Our customers put flat plastic housings together by hand and can't find the people any more. I'd like us to offer a turntable screw-driving machine with a gantry that unloads it. One worker sets a housing down at the front and starts the cycle, with no hand near the table when it turns. Each housing gets four ST2.9 x 9.5 screws at 0.5 N m, and a missing or unstarted screw must be flagged. The housing then rests beside the machine, where it can be brought forward for a spot check, and ends up on the customer's take-off belt. I need one housing every 8 seconds, and at least an hour and a half between screw refills.

The housing is 128 x 106 mm and 22 high, 0.5 kg at most and open underneath. Ribs inside leave an opening just over 80 x 100 mm. The screws sit 64 mm apart across the short side and 84 along the long one. A later variant moves each screw up to 8 mm in or out across the short side. The belt is 80 mm wide with its top 866 mm off the floor, and the 40 mm below that is clear on both sides. The drop point is 1,210 mm left of the worker's centre line. There's a 220 V socket good for 600 W on average, and air at 0.5 MPa, both from the ceiling. The space is 2.6 m wide, 1.0 m deep and 2.4 m high. Keep it under 420 kg, and the heavy part has to roll by hand.

We'd sell about 20 a year, and I want each one built for under $18,000. We're a small special-machine builder. There's no money for moulds or casting patterns, and two fitters put the whole thing together.

**Design reasoning**

## What eight seconds and four screws ask for

- Screws: 4 every 8 s is 30 a minute, or 2,700 in an hour and a half.
- Level: the belt top is at 866 mm. If the nests and the side fixture hold the housing at 866 too, every lift can have the same short stroke.
- Driving load: four bits press on one edge of the table.
- Handling load: 0.5 kg, with about 7 kg of carriage and head behind it.

## Layout: what was weighed

| Choice | Taken | Why the other loses |
|---|---|---|
| Spindles | four at once | One spindle on an x-y slide needs about 1.9 s a screw (0.63 down, 0.2 driving, 0.63 up, 0.4 across). With the table's turn that is about 8 s, with nothing in hand. |
| Table drive | cam indexer, 4 stops | A servo gearbox with 10 arcmin of play lets a nest 235 mm out move 0.7 mm. The cam locks in its dwell and needs no encoder. |
| Unloading | two heads on one rail | One head doing both moves takes about 7.6 s, only 0.4 s under the eight. An open spot-check gate stops the unloading either way. |
| Carriage drive | servo and toothed belt | A rodless air cylinder stops only at its ends. The inner head also waits between nest and fixture, clear of the turning housings. |
| Screw supply | one bowl, one escapement, four hoses | Four feeders would do the same work at several times the price. |

The worker loads at the front, the tower drives at the rear and the gantry unloads at the left. The right-hand station is a spare.

## A table that stays still under the bits

The dial is 630 mm across and 15 thick. In aluminium it weighs 12.6 kg; in steel it would be 37 kg, with three times the inertia. The indexer turns it 90° during 270° of the cam at 54 rpm, so a step takes 0.83 s. Dial, nests and housings come to about 1 kg m². At a peak near 12 rad/s² that needs 12 N m, and the gear motor gives 17 x 3 = 51 N m on average through the cam.

Four bits at 60 N press with 240 N at 235 mm, a tilting moment of 56 N m. An adjustable ball roller rated at 600 N stands under the driving station and meets a hardened pad there.

A 40 mm spigot centres the dial. A 6 mm dowel, 42 mm out in a radial slot, only clocks it, so the two fits can't fight over their distance.

Each nest has an 80 x 100 mm boss for the housing's ribs, with a 30° lead-in. Acetal doesn't mark the housing.

## One cylinder, two movements

The head travels 125 mm. For the first 35 mm the nose plate comes down with it, then lands on a stop with the noses 2 mm above the housing. The other 90 mm pushes the bits through the noses. A second cylinder could do this, but a sprung rod between the plates is cheaper and needs no valve.

Each bit floats 25 mm on its own spring. A seated screw uses 10 mm of that and an unstarted one about 20. The springs press on the screws, from about 30 to 60 N, and the cylinder never does. The 63 mm cylinder lifts with 1,400 N against roughly 270 N of weight, so it is well oversized.

The spindles hang 145 mm in front of two 50 mm columns. 240 N x 145 mm bends the columns about 0.04 mm at the lowered motor plate. Columns of 25 mm would bend sixteen times as far.

## Sixty-millimetre motors on a 64 mm pitch

A 200 W servo stands straight above each screw, with 4 mm between neighbours, and drives 1:1. It gives 0.64 N m continuously and 1.9 at peak. At peak the stub's 6 mm clip groove sees 16 x 1,900 / (π x 6³) = 45 MPa. Tripled for the notch that is 135, against a shear yield of about 500 for quenched and tempered 42CrMo4.

For the later variant the motors stay put. The nose arms have slots that allow at least 9.5 mm each way, and telescopic shafts with two universal joints follow them. The arms are dowelled, so a new pattern needs new dowel holes in the nose plate, and nests drilled to match. The dowels stand 72 and 94 mm out from the screw, which leaves 4 mm of plate beside them with an arm moved 8 mm either way. At 64 and 98 mm, one would miss the plate with the arm moved in, and the other would cut its edge with the arm moved out.

## Getting a screw to the nose the right way up

A screw is 11.9 mm long over its head and the passages are about 6.2 mm wide, so it can't turn over. A slotted disc takes one screw a step. After four steps a shutter drops all four, and air blows them to the noses. Two sprung jaws hold each screw until the bit pushes its head through on 20° ramps.

An inductive sensor looks for a groove in each spindle. An unstarted screw stops it about 9.5 mm short. With no screw the bit lands on the housing, only 1 to 3 mm below home, so the servo's torque has to show that: the bit turns and nothing tightens.

## Two heads, one fixture

The inner head carries from the nest to the fixture (477 mm), the outer one from the fixture to the belt (500 mm). The inner grips the housing's ends and the outer its sides, so the fixture has windows for both. Control lets only one head go there at a time, and a buffer stands between the carriages.

| Axis | Needed | Available |
|---|---|---|
| Travel | 7.5 kg x 5 m/s² = 38 N | 245 N |
| Lift | about 3.2 kg = 31 N | 118 N up |
| Grip | 0.5 x (9.8 + 5) / (2 x 0.2) = 18.5 N a jaw | 158 N inner, 74 N outer |

Each head hangs 178 mm in front of the 40 mm posts. If one post took all 12 N m of that, it would lean about 0.06 mm. The fixture slides 100 mm forward on two 20 mm rods for the spot check.

## Materials and processes for twenty a year

With no moulds or patterns, every piece we make starts as sheet, plate, bar, tube, profile or wire.

| Pieces | Material | Process |
|---|---|---|
| Cabinet frame | S235 tube | sawn, welded, powder coated |
| Wall panels, doors, console | DC01 | laser-cut and folded; louvred wall punched |
| Top plate | S235, 15 mm | laser-cut, ground on both faces, drilled |
| Dial, motor and nose plates, gantry base | 6061 | milled or routed from flat tooling plate |
| Nests | acetal | milled |
| Columns, shuttle rods | hardened shafting | ends turned, ground |
| Spindles, drive stubs | 42CrMo4 | turned, ground |
| Nose jaws | O1 tool steel | milled, hardened, ground |
| Stand, beam | 6063 T-slot profile | sawn, tapped where needed |
| Side fixture | phenolic laminate | milled |
| Escapement disc, ring, lid | 6061 | turned or milled, hard anodised against rubbing screws |

Indexer, motors, cylinders, grippers, guides, bowl and controls are bought.

## Lines, stopping and hands

Tower cables rise inside a 40 x 60 mm tube. Those for the motors loop over the crown, and those for the nose sensors leave lower down. Gantry lines go up a conduit, and those for the heads on through two drag chains. The start buttons are 400 mm apart on a two-hand relay. The stop button cuts the switched power and dumps the air; check valves then hold the head, lifts and grippers. The stop post stands 38 mm from the dial, more than a finger's 25.

## Assembly and service

1. Weld and coat the cabinet; fit casters, controls and the wired panel.
2. Hang the indexer and motor under the top plate and lower it on with a hoist: at about 100 kg it is too much for two fitters by hand.
3. Fit deck, dial, nests and tower.
4. Add screen, stand, shuttle, gantry and feeder.
5. Land the cables and close the rear panel, which comes off with six screws.

To change a bit, slacken one set screw, push the jointed shaft aside and draw the spindle out upward; a second set screw frees the bit.

## Check against the brief

| Target | Verdict |
|---|---|
| 8 s a housing | 6.5 s by arithmetic, with the heads taking strict turns and the shuttle going out and back, but without the loading gate; to be tested with it |
| 0.5 N m | motor torque met, 0.64 continuous. At 3,000 rpm the rotor's momentum can overtighten a screw, so the control must slow the last turns, at a speed to be found on real housings |
| Flag bad screws | unstarted: met by geometry. Missing: to be tested, since it rests on the servo's torque. The groove is 6 mm wide, so a screw only 2 or 3 mm proud may pass; the control must count the servo's turns as well |
| Variant, 8 mm | met, 9.5 mm, with new dowel holes and nests |
| Belt at 1,210 and 866 mm | met; reach 1,212 mm, and the fingers go 22 mm below the belt top |
| Refill after 1.5 h | about 4,000 screws, 2.2 h; to be tested |
| 2.6 x 1.0 x 2.4 m | 2.31 x 0.89 x 2.09 m as drawn, or 2.48 m wide with the air hose; to be checked with the guard |
| 420 kg, rolls | estimated 335 kg without the guard, to be weighed with it. Guard, stand, gantry and feeder come off before it rolls, which leaves about 260 kg. On an uneven floor two opposite casters can take nearly all of that, 130 kg each, and they carry 150: a thin margin until it is weighed |
| 220 V, 600 W | average to be measured; the spindles alone peak at about 630 W for 0.2 s |
| Air at 0.5 MPa | met; the cylinder forces above are at that pressure, and the tightest, the lift's, is 118 N against 31 |
| No hand near the turning table | missed as drawn. Both hands are on the buttons at the start, but the table is less than 200 mm away and turns for 0.83 s, long enough to let go and reach it. Even if letting go stopped it, ISO 13855 asks for 250 mm from open buttons, plus 1.6 mm for each millisecond the table takes to stop, so two-hand start can't meet this alone, and a locked loading gate must |
| $18,000 | not costed: bought parts, our own pieces, the fitters' hours and the guard must be priced before we offer it; one feeder, one head cylinder, one shared rail and stock material serve it |

One weak spot I don't accept:

- No guard stands round dial or gantry, and two-hand start protects only the worker, and only while both buttons are held, so each site needs its own risk assessment. No machine may go to a customer without a fixed guard with interlocked gates for loading, for the spot check and for filling the bowl, which stay locked while anything dangerous within reach moves; its price, its room within 2.6 x 1.0 m, its opening for the belt and the loading gate's share of the 8 s have to be worked out.

Weak spots still open:
- Raised inner fingers clear the screw heads by only 1.6 mm in height. They pass between the heads, but an unstarted screw that tips over can catch them, so the control must keep the inner head off a flagged housing until it is cleared.
- The outer head works 332 mm beyond the last post, and its sag, with the beam's twist, is to be worked out and then measured. Too much would call for a stiffer beam or a post farther left.

design.py (build123d, millimetres) builds the pieces and their assembly, and ends with product, the parts list, where each made piece names the folder of its shop programs. Its other words: bodies: what moves as one, the first standing still; joins: how the copies of a body hold; joints: a tree, each at 0 in the pose drawn; stops: copies that meet at the end of a range; couples: gears, screws, belts and cables; followers: pushed along until they touch; springs: their two ends; cables: drawn only; order: each copy with the way it comes from, and how far; show: about six seconds of the product at work; carries: the load of its use; yearly: how many are made in a year; spec: the ratings, loads, sizes and flows of such a product; drives: what moves each axis; tools: tool points with their payload. Part 1 of 6:

FILE: design.py
"""Four-station rotary screw-driving machine: four spindles, blow feeder, two-head unloading gantry and side shuttle."""
from contextlib import contextmanager
from functools import cache, wraps
from math import acos, asin, atan2, cos, degrees, hypot, pi, radians, sin, tan

from build123d import *


UP, DOWN, FRONT, BACK, LEFT, RIGHT = (0, 0, 1), (0, 0, -1), (0, -1, 0), (0, 1, 0), (-1, 0, 0), (1, 0, 0)
CUT = Mode.SUBTRACT


def grid(a, b, u=0, v=0):
    """Points at +-a, +-b about (u, v): two if a or b is 0, else four."""
    return [(u + i, v + j) for i in sorted({-a, a}) for j in sorted({-b, b})]


def ring(radius, count, start=0):
    return [(radius * cos(radians(start + 360 * k / count)), radius * sin(radians(start + 360 * k / count))) for k in range(count)]


def shifted(points, u, v):
    return [(a + u, b + v) for a, b in points]


# ---------------------------------------------------------------- sizes

# ISO metric screws
PITCH = {3: 0.5, 4: 0.7, 5: 0.8, 6: 1, 8: 1.25, 10: 1.5, 12: 1.75, 16: 2}
CLEARANCE = {3: 3.4, 4: 4.5, 5: 5.5, 6: 6.6, 8: 9, 10: 11, 12: 13.5}
COUNTERBORE = {3: 6.5, 4: 8, 5: 10, 6: 11, 8: 14, 12: 20}
CAP_HEAD = {3: (5.5, 2.5), 4: (7, 3), 5: (8.5, 4), 6: (10, 5), 8: (13, 6), 12: (18, 10)}  # across, key
BUTTON_HEAD = {3: (5.7, 2), 4: (7.6, 2.5), 5: (9.5, 3), 6: (10.5, 4)}
CLINCH = {3: (4.2, 6.4, 1.5), 4: (5.4, 7.9, 2), 5: (6.4, 8.7, 2)}  # self-clinching nuts: hole, across, high
LEAD_IN, PRESS = 0.5, 0.02  # a chamfer at each seat; how much a hole is tight on a pressed pin
DOWEL_SLIP, DOWEL_SLOT_L = 6.02, 8  # a hole or slot that slips over a 6 mm dowel, ISO 2338
SHEET = 1.5

# Cabinet
CABINET, TUBE, TUBE_WALL, TUBE_R, SILL_H = 770, 40, 2, 3, 50
HALF, BAY = CABINET / 2, CABINET - 2 * TUBE
TABLE, DECK_T, TOP_T, CORNER_T, FRAME_Z = 800, 2, 15, 10, 118
FRAME_TOP, SILL_TOP = TABLE - DECK_T - TOP_T, FRAME_Z + SILL_H
POST_AT = HALF - TUBE / 2
PANEL_DEPTH = 18
PANEL_H, PANEL_Z = FRAME_TOP - TUBE - SILL_TOP, (FRAME_TOP - TUBE + SILL_TOP) / 2
CASTER_AT, CASTER_HOLES, CASTER_AXLE = (115, 50), grid(32, 22), (20, -64)  # from the foot
GUSSET, GUSSET_HOLES = 110, [(20, 62), (62, 20)]
FLOOR_T = 2
DOOR_W, DOOR_H, DOOR_GAP, DOOR_PIVOT, PULL_X, PULL_CUT = 341, 427.6, 2, (16, 9), -115, (34, 108)
DOOR_X, DOOR_Z, HEADER_Z = 172, SILL_TOP + DOOR_GAP + DOOR_H / 2, 600
PIVOT_X, DOOR_SWING = DOOR_X + DOOR_W / 2 - DOOR_PIVOT[0], 100
STAY_R, STAY_W, STAY_T, STAY_PIN = 50, 12, 6, (-62, 19)  # from the pivot
PIVOT_HOLES, CATCH_HOLES = grid(PIVOT_X, 0, 0, DOOR_PIVOT[1] - TUBE / 2), grid(42, 0, 0, 7)
STAY_HOLES = grid(PIVOT_X + STAY_PIN[0], 0, 0, DOOR_PIVOT[1] + STAY_PIN[1] - TUBE / 2)
CONSOLE_TOP, CONSOLE_LEDGE, CONSOLE_OUT, CONSOLE_SLOPE = 745, 28, 100, 55
CONSOLE_NOSE = CONSOLE_TOP - (CONSOLE_OUT - CONSOLE_LEDGE) * tan(radians(CONSOLE_SLOPE))
CONSOLE_LINE = [(0, 0), (-CONSOLE_OUT, 0), (-CONSOLE_OUT, CONSOLE_NOSE - HEADER_Z), (-CONSOLE_LEDGE, CONSOLE_TOP - HEADER_Z), (0, CONSOLE_TOP - HEADER_Z)]
START_X, ISOLATOR_X, BUTTON_HOLE, CONTROL_HOLES = 200, -293, 22.3, grid(242, 42) + grid(0, 42)  # IEC 60947-5-1, 22 mm
CONSOLE_END_SCREW = (-53, 49)
FAN_AT, FAN_HOLES = (371, 633), grid(52.5, 52.5)  # y, z; 120 mm fan
GLAND_AT, AIR_IN_AT, REGULATOR_AT, REGULATOR_HOLES = (90, 251), (500, 490), (376, 490), grid(38, 0, 0, 25)
LOUVRE, LOUVRE_AT, LOUVRE_PITCH, LOUVRE_COUNT = (64, 10, 5), (168, 278), (96, 18), (3, 5)
LEFT_WAY_AT, GROMMET_HOLE = (520, 640), 50
DECK_HOLES = [(-366, 60), (366, 60), (366, 750), (-200, 750)]

# Dial and its drive
DIAL_Y, DIAL_D, DIAL_T, DIAL_TOP, STATION_R = 310, 630, 15, 824, 235
DIAL_HOLES, DIAL_DOWEL, DIAL_SPIGOT = ring(42, 6), ring(42, 1, 30), 40
NEST_W, NEST_L, NEST_BASE_T, NEST_T, NEST_BOSS, BOSS_R, NEST_PAD_H = 106, 126, 22, 20, (80, 100, 20), 8, 8
WORKPIECE, WORK_WALL = (128, 106), 2  # an open-bottomed housing that sits over the boss
WORK_TOP = DIAL_TOP + NEST_BASE_T + NEST_T + NEST_BOSS[2] + WORK_WALL
SCREW_HEAD_H, SCREW_RECESS = 2.4, 1.6  # its four screws are ISO 7049 ST2.9 x 9.5
BOSS_LEAD, BOSS_LEAD_ANGLE = 2.5, 30  # the chamfer that leads it on to a boss
THRUST_PAD, THRUST_PAD_SHANK = (16, 5), 8  # DIN 6321
NEST_SENSOR_AT, NEST_SENSOR_Z, NEST_SENSOR_HOLES, NEST_SENSOR_FEET = (-230, 590), 882, grid(0, 12.7, 7, 0), grid(8, 0, 0, 22)
NEST_HOLES, NEST_DOWELS = grid(16, 38), grid(0, 24)
CAM_CENTRES, CAM_DROP, INDEXER_PILOT, INDEXER_HOLES = 80, 75, 130, grid(68, 98, 0, 35)
MOTOR_Y, MOTOR_FACE, MOTOR_BRACKET_T, GEAR_HEAD_HOLES = 140, 95, 5, ring(52, 4, 45)
GEAR_HEAD_DROP = 18  # a 90 mm gear head has its shaft so far from the middle of its bolts
MOTOR_BRACKET_HOLES, SENSOR_BRACKET_HOLES = grid(12, 44, 44, 0), grid(10, 0, 0, 18)
INDEX_BELT_X, INDEX_PULLEY_D, BELT_T, SWITCH_CAM_X, DWELL_SENSOR_OFF = 114, 56.2, 1.6, -112, 48  # HTD 5M, 36 teeth
GUARD_X, GUARD, GUARD_POSTS, GUARD_PLATE_HOLES = 100, (344, 92), (235, 320), grid(0, 70, 116, 325)  # over the index belt

# Tower; its own sizes count from the line between the columns
COLUMN_Y, COLUMN_X, COLUMN_D, COLUMN_FLOOR, COLUMN_SOCKET, COLUMN_FOOT_H, COLUMN_FLANGE = 690, 92, 50, 17, 5, 77, 14
COLUMN_Z, COLUMN_FOOT_D, COLUMN_DOWELS, COLUMN_DOWEL_DEEP = TABLE - DECK_T, 110, grid(0, 46), 10
COLUMNS, COLUMN_FOOT_HOLES, BUSHING_HOLES, BUSHING_D = grid(COLUMN_X, 0), ring(46, 4, 45), ring(47, 4, 45), 75
NOSE_PLATE_Z, NOSE_PLATE_T, MOTOR_PLATE_Z, MOTOR_PLATE_T, CROWN_Z, CROWN_T = 1056, 20, 1526, 18, 1786, 20
NOSE_PLATE_TOP, MOTOR_PLATE_TOP, CROWN_TOP = NOSE_PLATE_Z + NOSE_PLATE_T, MOTOR_PLATE_Z + MOTOR_PLATE_T, CROWN_Z + CROWN_T
TOWER_HALF, TOWER_FRONT, TOWER_BACK, CROWN_HALF = 140, -256, 55, 125
GROUP_Y = DIAL_Y + STATION_R - COLUMN_Y
SCREW_PATTERN = grid(32, 42)
SPINDLES = shifted(SCREW_PATTERN, 0, GROUP_Y)
HEAD_STROKE, NOSE_STROKE = 125, 35
BIT_FLOAT = 25  # at the end of the head's stroke a seated screw takes 10 of it, and one that hasn't started 20
SERVO_HOLES, SERVO_PILOT = ring(35, 4, 45), 50  # 60 mm servo flange
MOUNT_H, MOUNT_T, MOUNT_HOLES, ARM_T, ARM_HOLES = 70, 19, grid(0, 16, 82, 0), 10, grid(9, 0, 80, 0)
MOUNT_DOWELS, ARM_DOWELS = grid(13, 0, 85, 0), [(72, 9), (94, -9)]  # they stay on the nose plate with an arm moved 8 mm in or out
CYLINDER_HOLES, LIGHT_AT = grid(28, 28), (-68, -32)
SPRING_ROD_AT, STOP_AT, STOP_TOP, PART_SENSOR_AT = (0, 32), (0, -18), 985, (-124, -236)
STUB_Z, STUB_D, SPINDLE_Z, SPINDLE_D, SPINDLE_L, BIT_Z, BIT_L, BIT_SOCKET, PIN_IN = 1498, 8, 1084, 10, 191, 1004, 100, 20, 7
FLOAT_SPRING_Z, FLOAT_SPRING_L, FLOAT_PIN = 1340, 60, 28
SPRING_ROD_D, RUNNING = 16, 0.02  # how much a shaft is ground under its bush's size, f7
NOSE_TIP, NOSE_FOOT, NOSE_H, NOSE_SOCKET, NOSE_TURN, GUIDE_TOP = 925, 24, 77, 10, 35, 1120
INLET_Z, INLET_ANGLE, INLET_L, INLET_SEAT, INLET_TUBE_L, UNION_GRIP = 37, 25, 40, 8, 30, 16
JAW_W, JAW_PIVOT, JAW_SEAT, JAW_SPRING_Z, JAW_SPRING, JAW_SWING = 10, (8.5, 40), 5, 54, (4.2, 10.5), 7
UPRIGHT_AT, UPRIGHT, ANGLE_REACH, ANGLE_RISE = (192, 662), (40, 60), 58, 24
ANGLE_HOLES = grid(14, 0, 0, ANGLE_RISE)
SENSOR_WAY = (676, 1150)  # y, z

# Screen
SCREEN_POST_AT, SCREEN_LEAN, SCREEN_POST, SCREEN_POST_L, SCREEN_FOOT_T = (338, 530), 12, (90, 40), 180, 5
SCREEN_FOOT_HOLES, SCREEN_BOX, SCREEN_OFFSET, SCREEN_CUT, SWIVEL_H = grid(30, 0, 0, 62), (255, 188, 50), 52, (192, 138), 12
SCREEN_BACK_HOLES, SCREEN_HOLES = grid(0, 60, 37, 0), grid(102, 60)

# Side stand and shuttle
PROFILE, STAND_W, STAND_TOP, LEG_Z, FOOT_PLATE_T, LOW_RAIL_Z, MID_RAIL_Y = 30, 495, 775, 138, 12, 158, 420
STAND_X, LEG_X, LEG_Y = -HALF - STAND_W / 2, (STAND_W - PROFILE) / 2, HALF - PROFILE
SLOT = {30: (2.2, 8.25, 5.4, 4.2, 9), 40: (4, 10, 8, 5.5, 12.5)}  # lip, half width, shoulder, half floor, depth; 8 mm slot
CORE_D, BRACKET_HOLE, RAIL_FOOT_X = 6.8, 22, -488
SHUTTLE_X, SHUTTLE_RODS, SHUTTLE_ROD_Z, SHUTTLE_STROKE, SHUTTLE_AXIS_Z = -712, 92, 806, 100, 795
SHUTTLE_Z, SHUTTLE_T, BAR_T, FIXTURE_T, FIXTURE = 827, 8, 23, 16, (244, 260)
SUPPORT_HOLES, SLIDE_BLOCK_HOLES, FIXTURE_HOLES, LUG_Y, LUG_HOLES = grid(21, 0), grid(20, 35), grid(0, 105), 40, grid(13, 0)

# Gantry
GANTRY_X, GANTRY_Z, COVER_L, COVER_H, COVER_Y = -1017, 1275, 1534, 216, 412
BEAM_Y, BEAM_CELL, BEAM_L, RAIL_L = 488, 40, 1314, 1300
BEAM_FACE, BEAM_BACK, BEAM_Z = BEAM_Y - BEAM_CELL / 2, BEAM_Y + BEAM_CELL / 2, GANTRY_Z - BEAM_CELL
RAIL_HOLES, BLOCK_HOLES, BLOCK_X = [(60 * k - 630, 0) for k in range(22)], grid(13, 13), (-77, -15)  # 15 mm profile rail
POSTS_X, POST_D, POST_HEAD_T, POST_HEAD_HOLES = (-880, -556, -390), 40, 12, grid(32, 0)
BASE_T, BASE_X, BASE_Y, CLAMP, CLAMP_H, CLAMP_HOLES = 15, (-925, -335), (442, 565), 70, 50, grid(26, 0, 0, 26)
BASE_TOP, POST_TOP = TABLE + BASE_T, BEAM_Z - 1.5 * BEAM_CELL - POST_HEAD_T
BASE_HOLES, RISER_AT, RISER_HOLES, CONDUIT_AT = grid(0, 45, -350, 504), (STAND_X - LEG_X, 504), grid(0, 45), (-480, 526)
STUD_AT, STUD_L, STUD_PLATE_Z, STUD_PLATE_T = (-660, 480), 165, 924, 5
PULLEY_X, BELT_RISE, PULLEY_D, BELT_Y, BELT_W = 695, 45, 37, 449.5, 15  # HTD 5M, 24 teeth
DRIVE_PLATE_T, DRIVE_PLATE_HOLES, COVER_HOLES = 8, grid(16, 20, -68, -60), grid(0, 40, 35, 0)
HOOD_HOLES, HOOD_WAY = [(x, z) for x in (-600, 0, 600) for z in (0, -80)], (-682, -60)
SLIDER_NECK, NECK_PLAY, TRAY_HOLES = 6, 2, [(x, 0) for x in (-620, -200, 250, 560)]  # the sliders pass the covers through slots that no finger enters
CARRIAGE_Y, CARRIAGE_T, CARRIAGE_W, SLIDER_Y, SLIDER_T, BRIDGE_Z, BRIDGE_T = 393, 12, 90, 430, 10, 118, 14
BRIDGE_HOLES, BELT_CLAMP_X, BELT_CLAMP_HOLES, BELT_GRIP_HOLES = grid(34, 0), -85, grid(14, 0, 0, 8), grid(10, 0, 0, 22)
BELT_PITCH, BELT_TEETH, BELT_TOOTH, BELT_SQUEEZE = 5, 8, (3, 2.2), 0.2  # HTD 5M; a tooth: wide, high
TAKE_UP, CARRIER_T, CARRIER_W, RIB = 4, 10, 20, (6, 4)  # an idler moves so far each way
DOG_X, DOG_D, DOG_L, STOP_D, STOP_L = -98, 14, 19, 14, 20
BUFFER, BUFFER_H, STOP_BLOCK, STOP_BLOCK_HOLES, SLIDER_RECESS = (15, 15), 17.5, (42, 16, 25), grid(8, 0, 26, 0), 20
OVERTRAVEL, LIMIT_AT, TRAVEL_SENSOR_HOLE = 5, 2, (16, 0)  # past its last station a carriage trips a limit sensor, and then meets a buffer
INNER_X, INNER_REACH, OUTER_X, INNER_LIFT_Z, OUTER_LIFT_Z = -558, 155, -1137, 1168, 1058
INNER_TRAVEL = (SHUTTLE_X - INNER_X - INNER_REACH, -STATION_R - INNER_X - INNER_REACH)
OUTER_TRAVEL = (-75, SHUTTLE_X - OUTER_X)  # both heads serve the fixture, and the PLC lets only one at a time go there
LIFT_STROKE, LIFT, LIFT_HOLES, LIFT_PLATE, LIFT_PLATE_HOLES = 50, (72, 36, 88), grid(14, 32, 0, 44), 16, grid(12, 0)
SPACER_HOLES, ADAPTER_T, WIDE_HOLES, GRIPPER_HOLES = grid(24, 20, 0, 44), 14, grid(34, 38), grid(20, 0, 0, -30)
INNER_GRIP, OUTER_GRIP, GRIPPER_DROP, WIDE_JAW_Y, FINGER_GAP, STRIP_REACH = 10, 20, 36, 87, 70, 25
JAW_PLATE_HOLES, STRIP_HOLES, FINGER_HOLES = grid(22, 14, 0, -36), grid(20, 0, 0, 14), grid(0, 8, 0, -130)
CHAIN_Y, CHAIN_W, CHAIN_H, CHAIN_R, CHAIN_PITCH, CHAIN_BRACKET_X = 470, 44, 24, 56, 35, 10
CHAIN_Z, CHAIN_HOLES, CHAIN_BRACKET_HOLES = GANTRY_Z + COVER_H / 2, grid(0, 12), grid(10, 0)
INNER_CHAIN, OUTER_CHAIN = (-825, -385), (-890, -1470)  # x of the fixed end and of the bend's centre

# Feeder
BOWL_AT, BOWL_HOLES, FEEDER_BASE_T, FEEDER_X, FEEDER_Y = (-350, 670), ring(62, 3, 90), 10, (-700, -250), (570, 770)
FEEDER_HOLES, FEEDER_RISER_AT = grid(0, 84, -268, 670), (-630, CABINET - PROFILE / 2)
ESCAPEMENT_AT, ESCAPEMENT_Z, ESCAPEMENT, ESCAPEMENT_HOLES = (-630, 630), 1033, (100, 110), grid(40, 48.5)
MANIFOLD_T, RING_T, LID_T, DISC_D, SHUTTER_T, SHUTTER_W, SHUTTER_STROKE = 12, 18, 8, 83, 2, 84, 20
POCKET_R, POCKET_D, LOAD_R, DISC_T, DISC_HUB, OUTLET_SEAT = 36, 6.4, 40, RING_T - 0.4, 34, 7  # a screw is taken at LOAD_R and let fall at POCKET_R
DISC_BODY_D, DISC_FLANGE, DISC_PLAY, RING_LEAD = 79, 4, 0.4, 30  # the ring's lead runs out into its bore so many degrees past the rail
POCKETS, STEPPER_HOLES, SHUTTER_CYLINDER_HOLES = ring(POCKET_R, 5), grid(15.5, 15.5), grid(0, 8, -42, 0)  # NEMA 17
DISC_FLAGS = ring(22, len(POCKETS), 180)
FEED_SLOT, FEED_SLOT_DEEP, FEED_FLARE, HEAD_ROOM = 3.3, 11, (3, 0.4), 3  # the screws hang by their heads; a flare: long, and wide a side
FEED_RAIL_X, FEED_RAIL_L, FEED_RAIL, FEED_NOSE, VIBRATOR_X = DISC_D / 2 + 0.5, 117, (28, 16), (14, 10), 68
FEED_RAIL_Z, FEED_RAIL_HOLES = ESCAPEMENT_Z + MANIFOLD_T + DISC_T + 0.1, grid(25, 8.5, VIBRATOR_X, 0)  # bowl, rail and disc each lie a little lower than the last
VIBRATOR_H, RAIL_STAND_HOLES = 70, grid(42, 0, VIBRATOR_X, 0)

# Electrics and air
BOARD_Y, BOARD_T, BOARD, BOARD_HOLES, EARTH_AT = 560, 2, (670, 550), grid(325, 263, 0, PANEL_Z), (305, 345)  # it faces the rear panel
LUG, LUG_T, REAR_HOLES = (30, 60), 5, [(0, z) for z in (-240, 0, 240)]
DIN_Z, DIN_HOLES, DUCT_Z = (662, 477), [(-300, 0), (0, 0), (300, 0)], (562, 392)  # 25 mm from each row of terminals to its duct
DIN_DEVICES = {  # rail, x, wide, high, deep, terminals a row
    "Breaker": (0, 280, 36, 82, 76, 2), "Mains filter": (0, 220, 45, 90, 70, 3), "Contactor": (0, 150, 45, 78, 92, 4),
    "Safety relay": (0, 90, 45, 100, 114, 6), "Power supply": (0, 30, 40, 116, 114, 4), "Motor controller": (0, -60, 68, 116, 110, 6),
    "Bowl controller": (0, -160, 70, 100, 90, 6), "Stepper driver": (0, -240, 30, 96, 66, 4), "Two-hand relay": (0, -280, 23, 100, 114, 3),
    "PLC": (1, -180, 220, 90, 86, 32), "Relay bank": (1, 10, 120, 80, 66, 18), "Terminal strip": (1, 190, 200, 56, 48, 24),
}
SERVO_DRIVES, SERVO_DRIVE_HOLES = [(60 * k - 40, 275) for k in range(6)], grid(0, 84)
VALVES_AT, VALVE_HOLES, VALVE_COUNT, VALVE_PITCH = (-220, 420), grid(0, 100), 9, 19
TANK_AT, TANK_HOLES = (200, 210), grid(72, 80)
FLOOR_HOLES = shifted(VALVE_HOLES, *VALVES_AT) + shifted(TANK_HOLES, *TANK_AT)
BOARD_NUTS = [p for z in DIN_Z + DUCT_Z for p in shifted(DIN_HOLES, 0, z)] + [p for at in SERVO_DRIVES for p in shifted(SERVO_DRIVE_HOLES, *at)]
FLOOR_EARTH, TABLE_EARTH, GANTRY_EARTH = (310, 450), (280, 470), (-500, 470)  # earth studs on bare metal
UPRIGHT_EARTH, DECK_EARTH, CONDUIT_EARTH, EARTH_CLAMP_Z = (-10, 36), (182, 726), (-540, 552), 860  # they bond the two cable ducts

PAINT, ALU, BLACK = "#c6c9c3 paint", "aluminium", "black plastic"


# ---------------------------------------------------------------- features

PIECES, HOLES, _drilled = {}, {}, []


def piece(name, material=None, finish=None, threads=(), **facts):
    """Enters a piece in the parts list, with the table of its holes."""
    def enter(build):
        @cache
        @wraps(build)
        def make():
            _drilled.clear()
            part = build()
            HOLES[name] = list(_drilled)
            tapped = [thread(h["d"], h["at"], -h["out"], h["depth"], h["pitch"], male=False) for h in _drilled if h["kind"] == "tap"]
            if tapped or threads:
                PIECES[name]["threads"] = [*threads, *tapped]
            return part
        PIECES[name] = {k: v for k, v in dict(material=material, finish=finish, **facts).items() if v}
        if "bought" not in facts:
            PIECES[name]["folder"] = name.lower().replace(" ", "_")
        make.name = name
        return make
    return enter


def thread(d, start, way, length, pitch=None, male=True):
    return {"male": male, "d": d, "pitch": pitch or PITCH[d], "from": list(Vector(start)), "to": list(Vector(start) + Vector(way) * length)}


def on(way, level, points=((0, 0),), base=Location()):
    """Places on the face that looks that way; each point gives the other two coordinates, in the order x, y, z."""
    k = [abs(w) for w in way].index(1)
    return [base * Plane(origin=(*p[:k], level, *p[k:]), x_dir=BACK if k == 0 else RIGHT, z_dir=way).location for p in points]


def outline(points):
    """A sketch through corners (u, v), or (u, v, radius) where rounded."""
    with BuildSketch() as sketch:
        Polygon(*[p[:2] for p in points], align=None)
        for u, v, radius in (p for p in points if len(p) == 3 and p[2]):
            fillet(sketch.vertices().sort_by_distance((u, v, 0))[0], radius)
    return sketch.sketch


def oblong(u0, u1, v0, v1, r=0):
    return [(u0, v0, r), (u1, v0, r), (u1, v1, r), (u0, v1, r)]


def prism(axis, points, start, end, mode=Mode.ADD):
    """Extrudes an outline along x, y or z."""
    plane, way = {"x": (Plane.YZ.offset(start), RIGHT), "y": (Plane.XZ.offset(-start), BACK), "z": (Plane.XY.offset(start), UP)}[axis]
    extrude(plane * outline(points), end - start, dir=way, mode=mode)


def block(x0, x1, y0, y1, z0, z1, r=0, mode=Mode.ADD):
    prism("z", oblong(x0, x1, y0, y1, r), z0, z1, mode)


def slab(w, l, z0, z1, r=0, mode=Mode.ADD):
    block(-w / 2, w / 2, -l / 2, l / 2, z0, z1, r, mode)


def boss(places, d, length, mode=Mode.ADD):
    with Locations(*places):
        Cylinder(d / 2, length, align=(Align.CENTER, Align.CENTER, Align.MIN), mode=mode)


def hexagon(flats, start, end, axis="z", mode=Mode.ADD):
    prism(axis, ring(flats / 2 / cos(pi / 6), 6), start, end, mode)


def turned(points, axis="z", mode=Mode.ADD):
    """Revolves an outline of (radius, height) about x, y or z."""
    plane, about = {"x": (Plane.YX, Axis.X), "y": (Plane.XY, Axis.Y), "z": (Plane.XZ, Axis.Z)}[axis]
    revolve(plane * outline(points), about, mode=mode)


def shaft(d, start, end, bore=0, axis="z", edge=LEAD_IN):
    """A round bar or sleeve, chamfered at both ends."""
    r = d / 2
    turned([(bore / 2, start), (r - edge, start), (r, start + edge), (r, end - edge), (r - edge, end), (bore / 2, end)], axis)


def folded(line, t):
    """The section of a sheet that lies to the right of a line, bent at an inside radius of one thickness."""
    points = [Vector(p) for p in line]
    ways = [(b - a).normalized() for a, b in zip(points, points[1:])]
    near, far = [], []
    for p, a, b in zip(points, [ways[0], *ways], [*ways, ways[-1]]):
        q, turn = p + (a + b).cross(Vector(UP)) * (t / (1 + a.dot(b))), a.cross(b).Z
        radii = (0, 0) if abs(turn) < 1e-9 else (t, 2 * t) if turn > 0 else (2 * t, t)
        near.append((p.X, p.Y, radii[0]))
        far.append((q.X, q.Y, radii[1]))
    return near + far[::-1]


def tray(w, h, depth, ends=None, t=SHEET):
    """A panel on y = 0 with four flanges folded back, relieved at the corners."""
    a, b, relief = w / 2, h / 2, 2 * t + 0.5
    prism("z", folded([(a, ends or depth), (a, 0), (-a, 0), (-a, ends or depth)], t), relief - b, b - relief)
    prism("x", folded([(depth, -b), (0, -b), (0, b), (depth, b)], t), relief - a, a - relief)


def box_tube(axis, w, h, start, end):
    prism(axis, oblong(-w / 2, w / 2, -h / 2, h / 2, TUBE_R), start, end)
    prism(axis, oblong(TUBE_WALL - w / 2, w / 2 - TUBE_WALL, TUBE_WALL - h / 2, h / 2 - TUBE_WALL, TUBE_R - TUBE_WALL), start, end, CUT)


def slotted_section(cell, cells):
    """A T-slot extrusion one cell wide (u) and some cells high (v): its outline, its voids and its cores."""
    lip, wide, shoulder, floor, deep = SLOT[cell]
    a, cores = cell / 2, [(0, cell * (k - (cells - 1) / 2)) for k in range(cells)]
    side = [(a, -4.1), (a - lip, -4.1), (a - lip, -wide), (a - shoulder, -wide), (a - deep, -floor)]
    slot = side + [(u, -v) for u, v in side[::-1]]
    top = cores[-1][1]
    half = [p for _, v in cores for p in shifted(slot, 0, v)] + [(a, top + a - 1), (a - 1, top + a)]
    half += [(-v, top + u) for u, v in slot] + [(1 - a, top + a), (-a, top + a - 1)]
    quarter = [(a - lip, a - wide - 2), (wide, a - wide - 2), (floor - 1, deep - 0.5)]
    upper = quarter + [(-u, v) for u, v in quarter[::-1]]
    void = upper + [(-u, -v) for u, v in upper]
    return half + [(-u, -v) for u, v in half], [shifted(void, 0, v + a) for _, v in cores[:-1]], cores


def slotted_bar(cell, cells, length):
    """A length of T-slot extrusion along x, about its middle."""
    rim, voids, cores = slotted_section(cell, cells)
    prism("x", rim, -length / 2, length / 2)
    for void in voids:
        prism("x", void, -length / 2, length / 2, CUT)
    boss(on(RIGHT, -length / 2, cores), CORE_D, length, CUT)
    return cores


def hole(places, d, depth, kind="drill", blind=False, recess=None, sink=0, pitch=None):
    """Holes into a face. kind: drill, ream, tap, or seat (flat-bottomed, to size); recess: a counterbore (d, depth); sink: a 90 degree mouth."""
    r = d / 2
    sink = sink or (d + 2 * LEAD_IN if kind in ("ream", "seat") and d >= 5 and not recess else 0)
    wall = [(recess[0] / 2, 0), (recess[0] / 2, -recess[1]), (r, -recess[1])] if recess else [(sink / 2, 0), (r, r - sink / 2)] if sink else [(r, 0)]
    wall, drilled = wall + [(r, -depth)], depth
    if blind and kind == "tap":
        r, drilled = (d - pitch) / 2, depth + 2.5 * pitch
        wall += [(r, -depth), (r, -drilled)]
    with BuildPart(mode=Mode.PRIVATE) as cutter:
        turned([(0, 0), *wall, (0, -drilled - (r / tan(radians(59)) if blind else 0))])
    with Locations(*places):
        add(cutter.part, mode=CUT)
    _drilled.extend(dict(at=p.position, out=p.z_axis.direction, d=d, depth=depth, drilled=drilled, kind=kind, blind=blind, recess=recess, sink=sink, pitch=pitch) for p in places)


def tap(places, size, depth, blind=False, pitch=None):
    hole(places, size, depth, "tap", blind, pitch=pitch or PITCH[size])


def clear(places, size, depth):
    hole(places, CLEARANCE[size], depth)


def clinch_holes(places, size, depth):
    hole(places, CLINCH[size][0], depth)


def counterbore(places, size, depth, sunk=None):
    hole(places, CLEARANCE[size], depth, recess=(COUNTERBORE[size], sunk or size + 0.5))


def countersink(places, size, depth):
    hole(places, CLEARANCE[size], depth, sink=2.24 * size)  # ISO 10642


def slots(places, length, width, depth, turn=0):
    for place in places:
        with BuildSketch(Plane(place), mode=Mode.PRIVATE) as slot:
            SlotOverall(length, width, rotation=turn)
        extrude(slot.sketch, -depth, mode=CUT)


def dowel_slot(point, depth):
    """A chamfered slot in the underside that points to the z axis: its flanks hold a dowel, whose distance from the axis stays free."""
    face = Plane(origin=point, x_dir=point, z_dir=DOWN)
    slots([face.location], DOWEL_SLOT_L, DOWEL_SLIP, depth)
    with BuildSketch(face.reverse(), mode=Mode.PRIVATE) as mouth:
        SlotOverall(DOWEL_SLOT_L + 2 * LEAD_IN, DOWEL_SLIP + 2 * LEAD_IN)
    extrude(mouth.sketch, 2 * LEAD_IN, taper=45, mode=CUT)


def boss_lead(wide, long, r, top):
    """Chamfers the top of a rounded boss."""
    high = BOSS_LEAD / tan(radians(BOSS_LEAD_ANGLE))
    with BuildPart(mode=Mode.PRIVATE) as cutter:
        slab(wide + 2, long + 2, top - high, top)
        extrude(Plane.XY.offset(top - high) * outline(oblong(-wide / 2, wide / 2, -long / 2, long / 2, r)), high, taper=BOSS_LEAD_ANGLE, mode=CUT)
    add(cutter.part, mode=CUT)


# ---------------------------------------------------------------- standard parts

@cache
def screw(kind, d, length):
    standard = {"Cap": "ISO4762", "Button": "ISO7380", "Countersunk": "ISO10642", "Set": "ISO4026"}[kind]

    @piece(f"{kind} screw M{d}x{length}", bought=f"{standard} M{d}x{length}")
    def make_screw():
        r, tip = d / 2, min(0.12 * d, 0.6)
        shank = [(0, -length), (r - tip, -length), (r, tip - length)]
        if kind == "Cap":
            (across, key), top = CAP_HEAD[d], d
            head = [(r, 0), (across / 2, 0), (across / 2, 0.9 * d), (across / 2 - 0.1 * d, d)]
        elif kind == "Button":
            (across, key), top = BUTTON_HEAD[d], 0.55 * d
            head = [(r, 0), (across / 2, 0), (across / 2, 0.15 * top), (0.42 * across, 0.55 * top), (0.26 * across, top)]
        elif kind == "Countersunk":
            key, top, head = 0.6 * d, 0, [(r, -0.62 * d), (1.12 * d, 0)]
        else:
            key, top, head = r, 0, [(r, 0)]
        with BuildPart() as p:
            turned([*shank, *head, (0, top)])
            hexagon(key, top - 0.45 * d, top, mode=CUT)
        return p.part
    return make_screw


@cache
def nut(d):
    @piece(f"Nut M{d}", bought=f"ISO4032 M{d}")
    def make_nut():
        flats, high = {4: (7, 3.2), 6: (10, 5.2), 8: (13, 6.8), 12: (18, 10.8), 16: (24, 14.8)}[d]
        with BuildPart() as p:
            hexagon(flats, 0, high)
            boss(on(UP, 0), d, high, CUT)
        return p.part
    return make_nut


@cache
def lock_nut(d, pitch):
    @piece(f"Lock nut M{d}", "steel", "zinc steel", bought=f"thin panel lock nut M{d} x {pitch}", grams=d // 2 if d > 8 else 0.7)
    def make_lock_nut():
        flats, high = (d + 5, 4) if d > 8 else (d + 3, 2.5)
        with BuildPart() as p:
            hexagon(flats, 0, high)
            tap(on(UP, high), d, high, pitch=pitch)
        return p.part
    return make_lock_nut


@cache
def clinch_nut(d):
    @piece(f"Clinch nut M{d}", "steel", "zinc steel", bought=f"knurled self-clinching nut S-M{d}-2")
    def make_clinch_nut():
        shank, across, high = CLINCH[d]
        with BuildPart() as p:
            boss(on(UP, 0), across, high)
            boss(on(DOWN, 0), shank, 1.4)
            tap(on(UP, high), d, high + 1.4)
        return p.part
    return make_clinch_nut


@cache
def dowel(d, length):
    @piece(f"Dowel {d}x{length}", bought=f"ISO2338 {d}x{length}")
    def make_dowel():
        with BuildPart() as p:
            shaft(d, 0, length, edge=d / 10)
        return p.part
    return make_dowel


@cache
def slot_nut(d):
    @piece(f"Slot nut M{d}", "steel", "zinc steel", bought=f"hammer nut M{d} for 8 mm slots", grams=3)
    def make_slot_nut():
        with BuildPart() as p:
            slab(7.8, 14, -3, 0, 2)
            slab(7.8, 7.8, 0, 1.8, 3.8)
            tap(on(UP, 1.8), d, 4.8)
        return p.part
    return make_slot_nut


# ---------------------------------------------------------------- cabinet

S235, DC01, AL6061, AL6063, STAINLESS = "mild steel S235", "steel DC01", "aluminium 6061-T6", "aluminium 6063-T6", "stainless steel 304"
ALLOY, FREE_STAINLESS, SHAFTING, ACETAL = "alloy steel 42CrMo4", "stainless steel 303", "hardened shaft steel", "acetal (POM)"
SLOPE = Pos(0, -(CONSOLE_OUT + CONSOLE_LEDGE) / 2, (CONSOLE_TOP + CONSOLE_NOSE) / 2 - HEADER_Z) * Rot(CONSOLE_SLOPE, 0, 0)
QUARTERS = [Rot(0, 0, 90 * k) for k in range(4)]
GUSSETS = [Pos(0, HALF) * turn * Pos(-BAY / 2, -BAY / 2) for turn in QUARTERS]


def in_wall(points):
    """From y and z on the right wall to the panel's own x and z."""
    return shifted(points, -HALF, -PANEL_Z)


LOUVRES = in_wall([(LOUVRE_AT[0] + i * LOUVRE_PITCH[0], LOUVRE_AT[1] + j * LOUVRE_PITCH[1]) for i in range(LOUVRE_COUNT[0]) for j in range(LOUVRE_COUNT[1])])


@piece("Corner post", S235, PAINT)
def make_corner_post():
    with BuildPart() as p:
        box_tube("z", TUBE, TUBE, 0, FRAME_TOP - FRAME_Z)
    return p.part


@piece("Rear post", S235, PAINT)
def make_rear_post():
    with BuildPart() as p:
        box_tube("z", TUBE, TUBE, 0, FRAME_TOP - FRAME_Z)
        hole(on(BACK, TUBE / 2, shifted(REAR_HOLES, 0, PANEL_Z - FRAME_Z)), 6, TUBE_WALL, sink=7)
    return p.part


@piece("Panel lug", S235, PAINT)
def make_panel_lug():
    wide, high = LUG
    edge = BAY / 2 - BOARD_HOLES[-1][0]
    with BuildPart() as p:
        prism("y", [(edge, -12), (edge, high - 12), (edge - wide, high - 12, 4), (edge - wide, -12, 4)], -LUG_T / 2, LUG_T / 2)
        tap(on(BACK, LUG_T / 2), 6, LUG_T)
    return p.part


@piece("Top rail", S235, PAINT)
def make_top_rail():
    with BuildPart() as p:
        box_tube("x", TUBE, TUBE, -BAY / 2, BAY / 2)
    return p.part


@piece("Door header", S235, PAINT)
def make_door_header():
    with BuildPart() as p:
        box_tube("x", TUBE, TUBE, -BAY / 2, BAY / 2)
        clear(on(DOWN, -TUBE / 2, PIVOT_HOLES), 5, TUBE_WALL)
    return p.part


@piece("Sill", S235, PAINT)
def make_sill():
    with BuildPart() as p:
        box_tube("x", TUBE, SILL_H, -BAY / 2, BAY / 2)
    return p.part


@piece("Front sill", S235, PAINT)
def make_front_sill():
    with BuildPart() as p:
        box_tube("x", TUBE, SILL_H, -BAY / 2, BAY / 2)
        clear(on(UP, SILL_H / 2, PIVOT_HOLES + STAY_HOLES), 5, TUBE_WALL)
        hole(on(UP, SILL_H / 2, CATCH_HOLES), 6, TUBE_WALL, sink=7)
    return p.part


@piece("Weld nut", S235, "steel", bought="hexagon weld nut M5", grams=1.3)
def make_weld_nut():
    with BuildPart() as p:
        hexagon(8, 0, 4.7)
        tap(on(UP, 4.7), 5, 4.7)
    return p.part


@piece("Rivet nut", "steel", "zinc steel", bought="knurled blind rivet nut M4, small countersunk head")
def make_rivet_nut():
    with BuildPart() as p:
        turned([(0, 0), (3.5, 0), (3, -0.5), (3, -10), (0, -10)])
        tap(on(UP, 0), 4, 10)
    return p.part


@piece("Corner plate", S235, PAINT)
def make_corner_plate():
    with BuildPart() as p:
        block(-TUBE / 2, 175, -TUBE / 2, 100, -CORNER_T / 2, CORNER_T / 2, TUBE_R)
        tap(on(UP, CORNER_T / 2), 16, CORNER_T)
        tap(on(UP, CORNER_T / 2, shifted(CASTER_HOLES, *CASTER_AT)), 6, CORNER_T)
    return p.part


@piece("Gusset", S235, PAINT)
def make_gusset():
    with BuildPart() as p:
        prism("z", [(0, 0), (GUSSET, 0), (GUSSET, 12), (12, GUSSET), (0, GUSSET)], -CORNER_T, 0)
        tap(on(UP, 0, GUSSET_HOLES), 10, CORNER_T)
    return p.part


@piece("Cabinet floor", DC01, PAINT)
def make_cabinet_floor():
    with BuildPart() as p:
        block(-BAY / 2, BAY / 2, TUBE, TUBE + BAY, 0, FLOOR_T, 2)
        clinch_holes(on(UP, FLOOR_T, FLOOR_HOLES), 5, FLOOR_T)
        clear(on(UP, FLOOR_T, [FLOOR_EARTH]), 6, FLOOR_T)
        hole(on(UP, FLOOR_T, [TANK_AT]), 34, FLOOR_T)  # for the tank's drain cock
    return p.part


REAR_SCREWS = shifted(REAR_HOLES, -POST_AT, 0) + shifted(REAR_HOLES, POST_AT, 0)


@piece("Rear panel", DC01, PAINT)
def make_rear_panel():  # it laps over the posts, and comes off to open the electrics
    a, b, lap, relief = BAY / 2 - 3, PANEL_H / 2 - 2, POST_AT + 12, 2 * SHEET + 0.5
    with BuildPart() as p:
        prism("x", folded([(PANEL_DEPTH, -b), (0, -b), (0, b), (PANEL_DEPTH, b)], SHEET), -a, a)
        prism("y", oblong(-lap, lap, relief - b, b - relief, 3), 0, SHEET)
        hole(on(FRONT, 0, REAR_SCREWS), 5.5, SHEET)
    return p.part


@piece("Left panel", DC01, PAINT)
def make_left_panel():
    with BuildPart() as p:
        tray(BAY, PANEL_H, PANEL_DEPTH)
        hole(on(FRONT, 0, [(HALF - LEFT_WAY_AT[0], LEFT_WAY_AT[1] - PANEL_Z)]), GROMMET_HOLE, SHEET)
    return p.part


@piece("Right panel", DC01, PAINT)
def make_right_panel():
    long, wide, high = LOUVRE
    with BuildPart() as hood:
        prism("x", [(0, -wide / 2), (0, wide / 2), (-high, -wide / 2)], -long / 2, long / 2)
        prism("z", [(-long / 2, 0), (long / 2, 0), (long / 2 - high, -high), (high - long / 2, -high)], -wide / 2, wide / 2, Mode.INTERSECT)
    with BuildPart() as p:
        tray(BAY, PANEL_H, PANEL_DEPTH)
        with Locations(*[(x, 0, z) for x, z in LOUVRES]):
            add(hood.part)
        with Locations(*[(x, SHEET, z) for x, z in LOUVRES]):
            add(hood.part, mode=CUT)
        hole(on(FRONT, 0, in_wall([FAN_AT])), 108, SHEET)
        hole(on(FRONT, 0, in_wall([GLAND_AT, AIR_IN_AT])), 16.5, SHEET)
        clear(on(FRONT, 0, in_wall(shifted(FAN_HOLES, *FAN_AT) + shifted(REGULATOR_HOLES, *REGULATOR_AT))), 4, SHEET)
    return p.part


@piece("Console", DC01, PAINT)
def make_console():
    with BuildPart() as p:
        prism("x", folded(CONSOLE_LINE, SHEET), -BAY / 2, BAY / 2)
        hole(on(UP, 0, [(x, 0) for x in (ISOLATOR_X, -START_X, 0, START_X)], SLOPE), BUTTON_HOLE, SHEET)
        clinch_holes(on(UP, 0, CONTROL_HOLES, SLOPE), 3, SHEET)
    return p.part


@piece("Console end", DC01, PAINT)
def make_console_end():
    with BuildPart() as p:
        prism("x", [(y, z, 2 * SHEET if y else 0) for y, z in CONSOLE_LINE], -SHEET / 2, SHEET / 2)
        clinch_holes(on(RIGHT, SHEET / 2, [CONSOLE_END_SCREW]), 5, SHEET)
    return p.part


@piece("Control plate", STAINLESS, "#85898a paint")
def make_control_plate():
    with BuildPart() as p:
        slab(500, 100, 0, SHEET, 2)
        hole(on(UP, SHEET, [(x, 0) for x in (-START_X, 0, START_X)]), BUTTON_HOLE, SHEET)
        clear(on(UP, SHEET, CONTROL_HOLES), 3, SHEET)
    return p.part


@piece("Door", DC01, PAINT)
def make_door():
    pivot = [(DOOR_W / 2 - DOOR_PIVOT[0], DOOR_PIVOT[1])]
    with BuildPart() as p:
        tray(DOOR_W, DOOR_H, PANEL_DEPTH)
        prism("y", oblong(PULL_X - PULL_CUT[0] / 2, PULL_X + PULL_CUT[0] / 2, -PULL_CUT[1] / 2, PULL_CUT[1] / 2, 1), 0, SHEET, CUT)
        hole(on(UP, DOOR_H / 2, pivot) + on(DOWN, -DOOR_H / 2, pivot), 8.2, SHEET)
    return p.part


@piece("Door stay", S235, PAINT)
def make_door_stay():  # it curves round the pivot, and its hook meets a pin on the sill before the door meets the post
    reach = hypot(*STAY_PIN)
    hook = Rot(0, 0, degrees(atan2(STAY_PIN[1], STAY_PIN[0]) - asin(STOP_D / 2 / reach)) - DOOR_SWING)
    with BuildPart() as p:
        with BuildSketch():
            Circle(STAY_R + STAY_W / 2)
            with Locations(hook):
                Rectangle(2 * reach, reach, align=(Align.MIN, Align.MAX), mode=CUT)
                Polygon((STAY_R - STAY_W / 2, 0), (STAY_R + 2, -10), (reach + 1.5, -10), (reach + 1.5, 0), align=None)
            Circle(STAY_R - STAY_W / 2, mode=CUT)
            with Locations((0, 2 * SHEET + 0.5 - DOOR_PIVOT[1])):
                Rectangle(3 * reach, reach, align=(Align.CENTER, Align.MAX), mode=CUT)
        extrude(amount=STAY_T / 2, both=True)
    return p.part


@piece("Door bush", "brass C360", "brass")
def make_door_bush():
    with BuildPart() as p:
        turned([(0, 0), (6, 0), (6, DOOR_GAP), (4, DOOR_GAP), (4, 4.2), (3.7, 4.5), (0, 4.5)])
        hole(on(UP, 4.5), 5.2, 4.5)
    return p.part


@piece("Flush pull", "ABS", "#aab2ae plastic", bought="snap-in flush door pull 117 x 41", grams=25)
def make_flush_pull():
    a, b = PULL_CUT[0] / 2 - 0.1, PULL_CUT[1] / 2 - 0.1
    with BuildPart() as p:
        prism("y", oblong(-20.5, 20.5, -58.5, 58.5, 3), -2.5, 0)
        prism("y", oblong(-a, a, -b, b, 2), 0, 16)
        prism("z", [(-a - 0.6, SHEET), (a + 0.6, SHEET), (a, 6), (-a, 6)], -10, 10)
        prism("y", oblong(1.2 - a, a - 1.2, 4 - b, b - 4, 3), -2.5, 14.5, CUT)
    return p.part


@piece("Door catch", "ABS", "white plastic", bought="double magnetic door catch", grams=30)
def make_door_catch():
    with BuildPart() as p:
        block(-34, 34, PANEL_DEPTH - TUBE / 2, 15, 0, 14)
        block(-48, 48, 0, 15, 0, 2)
        clear(on(UP, 2, CATCH_HOLES), 4, 2)
    return p.part


@piece("Foot pad", "PA6", BLACK, bought="levelling foot M16, 80 mm", grams=90)
def make_foot_pad():
    with BuildPart() as p:
        turned([(0, 0), (41, 0), (41, 17, 5), (22, 30, 4), (0, 30)])
    return p.part


@piece("Foot stem", "steel", "zinc steel", [thread(16, (0, 0, 46), UP, 104)], bought="levelling foot M16, 80 mm", grams=210)
def make_foot_stem():
    with BuildPart() as p:
        shaft(16, 30, 150)
        hexagon(22, 30, 46)
    return p.part


@piece("Caster fork", "steel", "zinc steel", bought="swivel caster 65 mm, 150 kg", grams=420)
def make_caster_fork():
    with BuildPart() as p:
        slab(82, 62, -3, 0, 6)
        boss(on(DOWN, -3), 58, 12)
        prism("x", [(-26, -15), (26, -15), (34, -76, 8), (8, -76, 8)], -21, 21)
        block(-18, 18, -40, 60, -90, -19, mode=CUT)
        boss(on(RIGHT, -24, [CASTER_AXLE]), 10, 48)
        clear(on(UP, 0, CASTER_HOLES), 6, 3)
    return p.part


@piece("Caster wheel", "PA6", BLACK, bought="swivel caster 65 mm, 150 kg", grams=130)
def make_caster_wheel():
    with BuildPart() as p:
        shaft(65, -16, 16, 10, "x", 3)
    return p.part


START, STOP, ISOLATOR = "22 mm push button, green, 1 NO and 1 NC, 24 V 3 A", "22 mm emergency stop button, 2 NC, 24 V 3 A", "rotary isolator switch, 2 pole, 250 V 20 A"
BUTTON_THREAD = [thread(22, (0, 0, 0), DOWN, 14, 1)]


@piece("Start bezel", "aluminium", "chrome", BUTTON_THREAD, bought=START, grams=15)
def make_start_bezel():
    with BuildPart() as p:
        turned([(0, -14), (11, -14), (11, 0), (17, 0), (17, 7), (15, 10), (11, 10), (11, 4), (0, 4)])
    return p.part


@piece("Start button", "PC", "#12704a plastic", bought=START, grams=4)
def make_start_button():
    with BuildPart() as p:
        turned([(0, 4), (11, 4), (11, 12, 1.5), (0, 12)])
    return p.part


@piece("Stop button", "PC", "#d8242f plastic", BUTTON_THREAD, bought=STOP, grams=25)
def make_stop_button():
    with BuildPart() as p:
        turned([(0, -14), (11, -14), (11, 0), (15, 0), (15, 10), (11, 12), (11, 18), (20, 18), (20, 29, 4), (0, 32)])
    return p.part


@piece("Isolator plate", "PC", "#f0b74a plastic", BUTTON_THREAD, bought=ISOLATOR, grams=40)
def make_isolator_plate():
    with BuildPart() as p:
        slab(78, 82, 0, 8, 6)
        boss(on(DOWN, 0), 22, 14)
    return p.part


@piece("Isolator knob", "PC", "#c81e28 plastic", bought=ISOLATOR, grams=30)
def make_isolator_knob():
    with BuildPart() as p:
        turned([(0, 8), (32, 8), (31, 22, 3), (0, 22)])
        block(-36, 30, -7, 7, 12, 40, 5)
    return p.part


@piece("Contact block", "PA6", BLACK, bought="screw-on contact block for 22 mm operators, 2 pole, 250 V 20 A", grams=40)
def make_contact_block():
    with BuildPart() as p:
        boss(on(DOWN, 0), 30, 14)
        slab(30, 30, -42, -14, 2)
        tap(on(UP, 0), 22, 14, pitch=1)
    return p.part

@piece("Fan", "PBT-GF30", BLACK, bought="axial fan 120 x 25, 24 V 3 W", grams=160)
def make_fan():
    with BuildPart() as p:
        slab(120, 120, 0, 25, 6)
        boss(on(UP, 0), 114, 25, CUT)
        boss(on(UP, 0), 44, 25)
        slab(116, 5, 22, 25)
        with Locations(*[Rot(0, 0, 360 * k / 7) * Pos(37, 0, 11) * Rot(35, 0, 0) for k in range(7)]):
            Box(36, 22, 1.2)
        tap(on(DOWN, 0, FAN_HOLES), 4, 25)
    return p.part


@piece("Fan guard", "steel", "chrome", bought="wire finger guard for 120 mm fans", grams=40)
def make_fan_guard():
    with BuildPart() as p:
        for r in range(14, 55, 10):
            turned(oblong(r - 0.8, r + 0.8, 0, 1.6))
        with Locations(Pos(0, 0, 0.8) * Rot(0, 0, 45), Pos(0, 0, 0.8) * Rot(0, 0, -45)):
            Box(146, 3, 1.6)
        boss(on(UP, 0, FAN_HOLES), 9, 1.6)
        clear(on(UP, 1.6, FAN_HOLES), 4, 1.6)
    return p.part


@piece("Cable gland", "PA6", BLACK, [thread(16, (0, 0, 0), DOWN, 8, 1.5)], bought="cable gland M16 x 1.5 with strain relief, 5 to 10 mm", grams=10)
def make_cable_gland():
    with BuildPart() as p:
        turned([(0, -8), (8, -8), (8, 6), (11, 6), (11, 20), (8, 26), (0, 26)])
        hexagon(22, 0, 4)
        boss(on(UP, -8), 10.2, 34, CUT)
    return p.part


@piece("Grommet", "rubber", "black rubber", bought="open rubber grommet for a 50 mm hole", grams=10)
def make_grommet():
    r = GROMMET_HOLE / 2
    with BuildPart() as p:
        turned([(r - 3, 2), (r + 3, 2), (r + 3, 0), (r, 0), (r, -SHEET), (r + 0.7, -SHEET), (r - 1, -5), (r - 3, -5)])
    return p.part


REGULATOR = "air filter regulator G1/4 with back flow, lockable shut-off and exhaust valve, gauge and bracket, 0.05 to 0.85 MPa"


@piece("Regulator", "aluminium", "#1c1c26 paint", bought=REGULATOR, grams=380)
def make_regulator():
    with BuildPart() as p:
        slab(56, 56, -45, 20, 8)
        turned([(0, 20), (26, 20), (26, 28), (15, 28), (15, 68, 4), (0, 68)])
        boss(on(BACK, -32), 20, 74)
        block(-45, -43, -46, 46, 0, 34)
        block(-43, -20, -20, 20, 16, 20)
        clear(on(RIGHT, -43, REGULATOR_HOLES), 4, 2)
    return p.part


@piece("Regulator ring", "acetal (POM)", "#a8303c plastic", bought=REGULATOR, grams=12)
def make_regulator_ring():  # the nut that holds the regulator in its bracket
    with BuildPart() as p:
        shaft(46, 28, 38, 30, edge=1)
    return p.part


@piece("Shut-off valve", "aluminium", "#2a48c8 anodised", bought=REGULATOR, grams=70)
def make_shut_off_valve():  # its sleeve shuts the supply, and vents the machine and its tank
    with BuildPart() as p:
        turned([(4, -32), (10, -32), (10, -36), (15, -36, 1.5), (15, -60, 1.5), (9, -60), (9, -70), (4, -70)], "y")
    return p.part


@piece("Filter bowl", "PC", "#9aa3a3 plastic", bought=REGULATOR, grams=70)
def make_filter_bowl():
    with BuildPart() as p:
        turned([(0, -45), (23, -45), (23, -138, 10), (6, -138), (6, -150), (0, -150)])
    return p.part


# ---------------------------------------------------------------- electrics and air

@piece("Electrical panel", "galvanised steel DX51D", "zinc steel")
def make_electrical_panel():
    a, b = BOARD[0] / 2, BOARD[1] / 2
    with BuildPart() as p:
        prism("y", oblong(-a, a, PANEL_Z - b, PANEL_Z + b, 3), -BOARD_T, 0)
        hole(on(BACK, 0, BOARD_HOLES), 7, BOARD_T)
        clinch_holes(on(BACK, 0, BOARD_NUTS), 4, BOARD_T)
        clear(on(BACK, 0, [EARTH_AT]), 6, BOARD_T)
    return p.part


@piece("Earth stud", "brass", "brass", [thread(6, (0, 0, 0), DOWN, 9)], bought="earth stud M6 with ring lug and toothed lock washer", grams=12)
def make_earth_stud():
    with BuildPart() as p:
        shaft(6, -9, 16)
        boss(on(UP, 0), 12, 2)
        hexagon(10, 2, 10)
    return p.part


@piece("DIN rail", "steel", "zinc steel", bought="top-hat rail EN 60715 35 x 7.5, 640 long", grams=210)
def make_din_rail():
    side = [(0, 13.5), (-6.5, 13.5), (-6.5, 17.5), (-7.5, 17.5), (-7.5, 12.5), (-1, 12.5)]
    with BuildPart() as p:
        prism("x", side + [(y, -z) for y, z in side[::-1]], -320, 320)
        clear(on(FRONT, -1, DIN_HOLES), 4, 1)
    return p.part


@piece("Wire duct", "PVC", "grey plastic", bought="slotted wiring duct 30 x 40, 640 long", grams=170)
def make_wire_duct():
    with BuildPart() as p:
        block(-320, 320, -40, 0, -15, 15)
        block(-320, 320, -40, -2, -13.5, 13.5, mode=CUT)
        with Locations((0, -26, 0)), GridLocations(20, 1, 31, 1):
            Box(8, 30, 32, mode=CUT)
        clear(on(FRONT, -2, DIN_HOLES), 4, 2)
    return p.part


def din_case(name):
    """A stepped case with a row of terminals above and below, and a clip for the EN 60715 rail."""
    wide, high, deep, poles = DIN_DEVICES[name][2:]
    side = [(-4, 17), (-3, 18.5), (-3, high / 2), (-0.7 * deep, high / 2), (-0.7 * deep, high / 2 - 14), (-deep, high / 2 - 14)]
    side = [(-7.5, 17.55), (-6.45, 17.55), (-6.45, 17), *side]
    with BuildPart() as p:
        prism("x", side + [(y, -z) for y, z in side[::-1]], -wide / 2, wide / 2)
        boss(on(BACK, -0.7 * deep, [(wide * (k + 0.5) / poles - wide / 2, z) for k in range(poles) for z in (7 - high / 2, high / 2 - 7)]), 4.5, 3, CUT)
    return p.part


@piece("Breaker", "PA6 V0", "white plastic", bought="circuit breaker (fuse) 2 pole C10, 230 V", grams=220)
def make_breaker():
    return din_case("Breaker")


@piece("Mains filter", "steel", "zinc steel", bought="DIN rail mains filter 250 V 10 A", grams=300)
def make_mains_filter():
    return din_case("Mains filter")


@piece("Contactor", "PA6 V0", "dark grey plastic", bought="contactor 230 V 18 A, coil 24 V", grams=360)
def make_contactor():
    return din_case("Contactor")


@piece("Safety relay", "PA6 V0", "yellow plastic", bought="two-channel safety relay 24 V, 4 NO 6 A, monitored reset", grams=280)
def make_safety_relay():
    return din_case("Safety relay")


@piece("Two-hand relay", "PA6 V0", "yellow plastic", bought="two-hand control relay 24 V, ISO 13851 type III C", grams=180)
def make_two_hand_relay():
    return din_case("Two-hand relay")


@piece("Power supply", "aluminium", ALU, bought="DIN rail power supply 230 V to 24 V, 150 W, with output fuse", grams=620)
def make_power_supply():
    return din_case("Power supply")


@piece("Motor controller", "PC-ABS V0", "dark grey plastic", bought="motor inverter 230 V 200 W with brake output", grams=700)
def make_motor_controller():
    return din_case("Motor controller")


@piece("Bowl controller", "PC-ABS V0", "grey plastic", bought="two-channel vibratory feeder controller 230 V 1 A", grams=450)
def make_bowl_controller():
    return din_case("Bowl controller")


@piece("Stepper driver", "PC-ABS V0", BLACK, bought="stepper driver 24 V 2 A", grams=150)
def make_stepper_driver():
    return din_case("Stepper driver")


@piece("PLC", "PC-ABS V0", "dark grey plastic", bought="PLC 24 V, 40 inputs, 32 transistor outputs, servo bus", grams=850)
def make_plc():
    return din_case("PLC")


@piece("Relay bank", "PA6 V0", "#3d6fb4 plastic", bought="interface relay module, 16 x 24 V coil, 250 V 6 A", grams=420)
def make_relay_bank():
    return din_case("Relay bank")


@piece("Terminal strip", "PA6 V0", "grey plastic", bought="terminal block strip with earth terminals, 24 x 2.5 mm2, 24 A", grams=260)
def make_terminal_strip():
    return din_case("Terminal strip")


@piece("Servo drive", "PC-ABS V0", "#2e3238 plastic", bought="servo drive 230 V 200 W, 1.6 A, 5.8 A peak, with dynamic braking", grams=780)
def make_servo_drive():
    with BuildPart() as p:
        block(-20, 20, -130, 0, -76, 76)
        block(-20, 20, -3, 0, -90, 90)
        for z in (-50, -10, 40):
            block(-8, 8, -140, -130, z - 14, z + 14, 2)
        clear(on(FRONT, -3, SERVO_DRIVE_HOLES), 4, 3)
    return p.part


VALVE_Y = [VALVE_PITCH * (k - (VALVE_COUNT - 1) / 2) for k in range(VALVE_COUNT)]


@piece("Valve manifold", "aluminium", ALU, bought="valve manifold: soft-start dump valve with pressure switch, four 5/3, two bistable and two plain 5/2 solenoid valves, 24 V 2.5 W each", grams=1900)
def make_valve_manifold():
    with BuildPart() as p:
        slab(60, 184, 0, 26, 2)
        slab(30, 214, 0, 5, 2)
        for y in VALVE_Y:
            block(-30, 62, y - 9, y + 9, 26, 54, 2)
        boss(on(UP, 54, [(x, y) for x in (-14, 4) for y in VALVE_Y]), 12, 14)
        clear(on(UP, 5, VALVE_HOLES), 5, 5)
    return p.part


AIR_TANK = "air receiver 3 litres, 1 MPa, with relief valve 0.8 MPa and drain cock"


@piece("Air tank", "steel", "#2f5fa8 paint", bought=AIR_TANK, grams=2600)
def make_air_tank():
    ports = [*grid(0, 60), (0, 0)]
    with BuildPart() as p:
        turned([(0, -150), (60, -150, 40), (60, 150, 40), (0, 150)], "y")
        for _, y in TANK_HOLES[:2]:
            block(-82, 82, y - 12, y + 12, -75, -72)
            block(-35, 35, y - 2, y + 2, -72, -45)
        turned([(0, -147), (57, -147, 37), (57, 147, 37), (0, 147)], "y", CUT)
        boss(on(UP, 58, ports) + on(DOWN, -58), 18, 14)
        boss(on(UP, 50, ports) + on(DOWN, -50), 7, 22, CUT)
        clear(on(UP, -72, TANK_HOLES), 5, 3)
    return p.part


@piece("Relief valve", "brass", "brass", bought=AIR_TANK, grams=45)
def make_relief_valve():
    with BuildPart() as p:
        turned([(0, 72), (7, 72), (7, 106), (2, 106), (2, 112), (6, 112), (6, 116), (0, 116)])
        hexagon(17, 72, 80)
    return p.part


@piece("Drain cock", "brass", "brass", bought=AIR_TANK, grams=35)
def make_drain_cock():  # it is opened from under the cabinet
    with BuildPart() as p:
        hexagon(14, -84, -72)
        shaft(9, -102, -82)
        slab(30, 3, -100, -90, 1)
    return p.part


# ---------------------------------------------------------------- table and dial

CAM_Y = DIAL_Y + CAM_CENTRES
TOWER_HOLES = [point for x, y in COLUMNS for point in shifted(COLUMN_FOOT_HOLES, x, y + COLUMN_Y)]
TOWER_DOWELS = [point for x, y in COLUMNS for point in shifted(COLUMN_DOWELS, x, y + COLUMN_Y)]
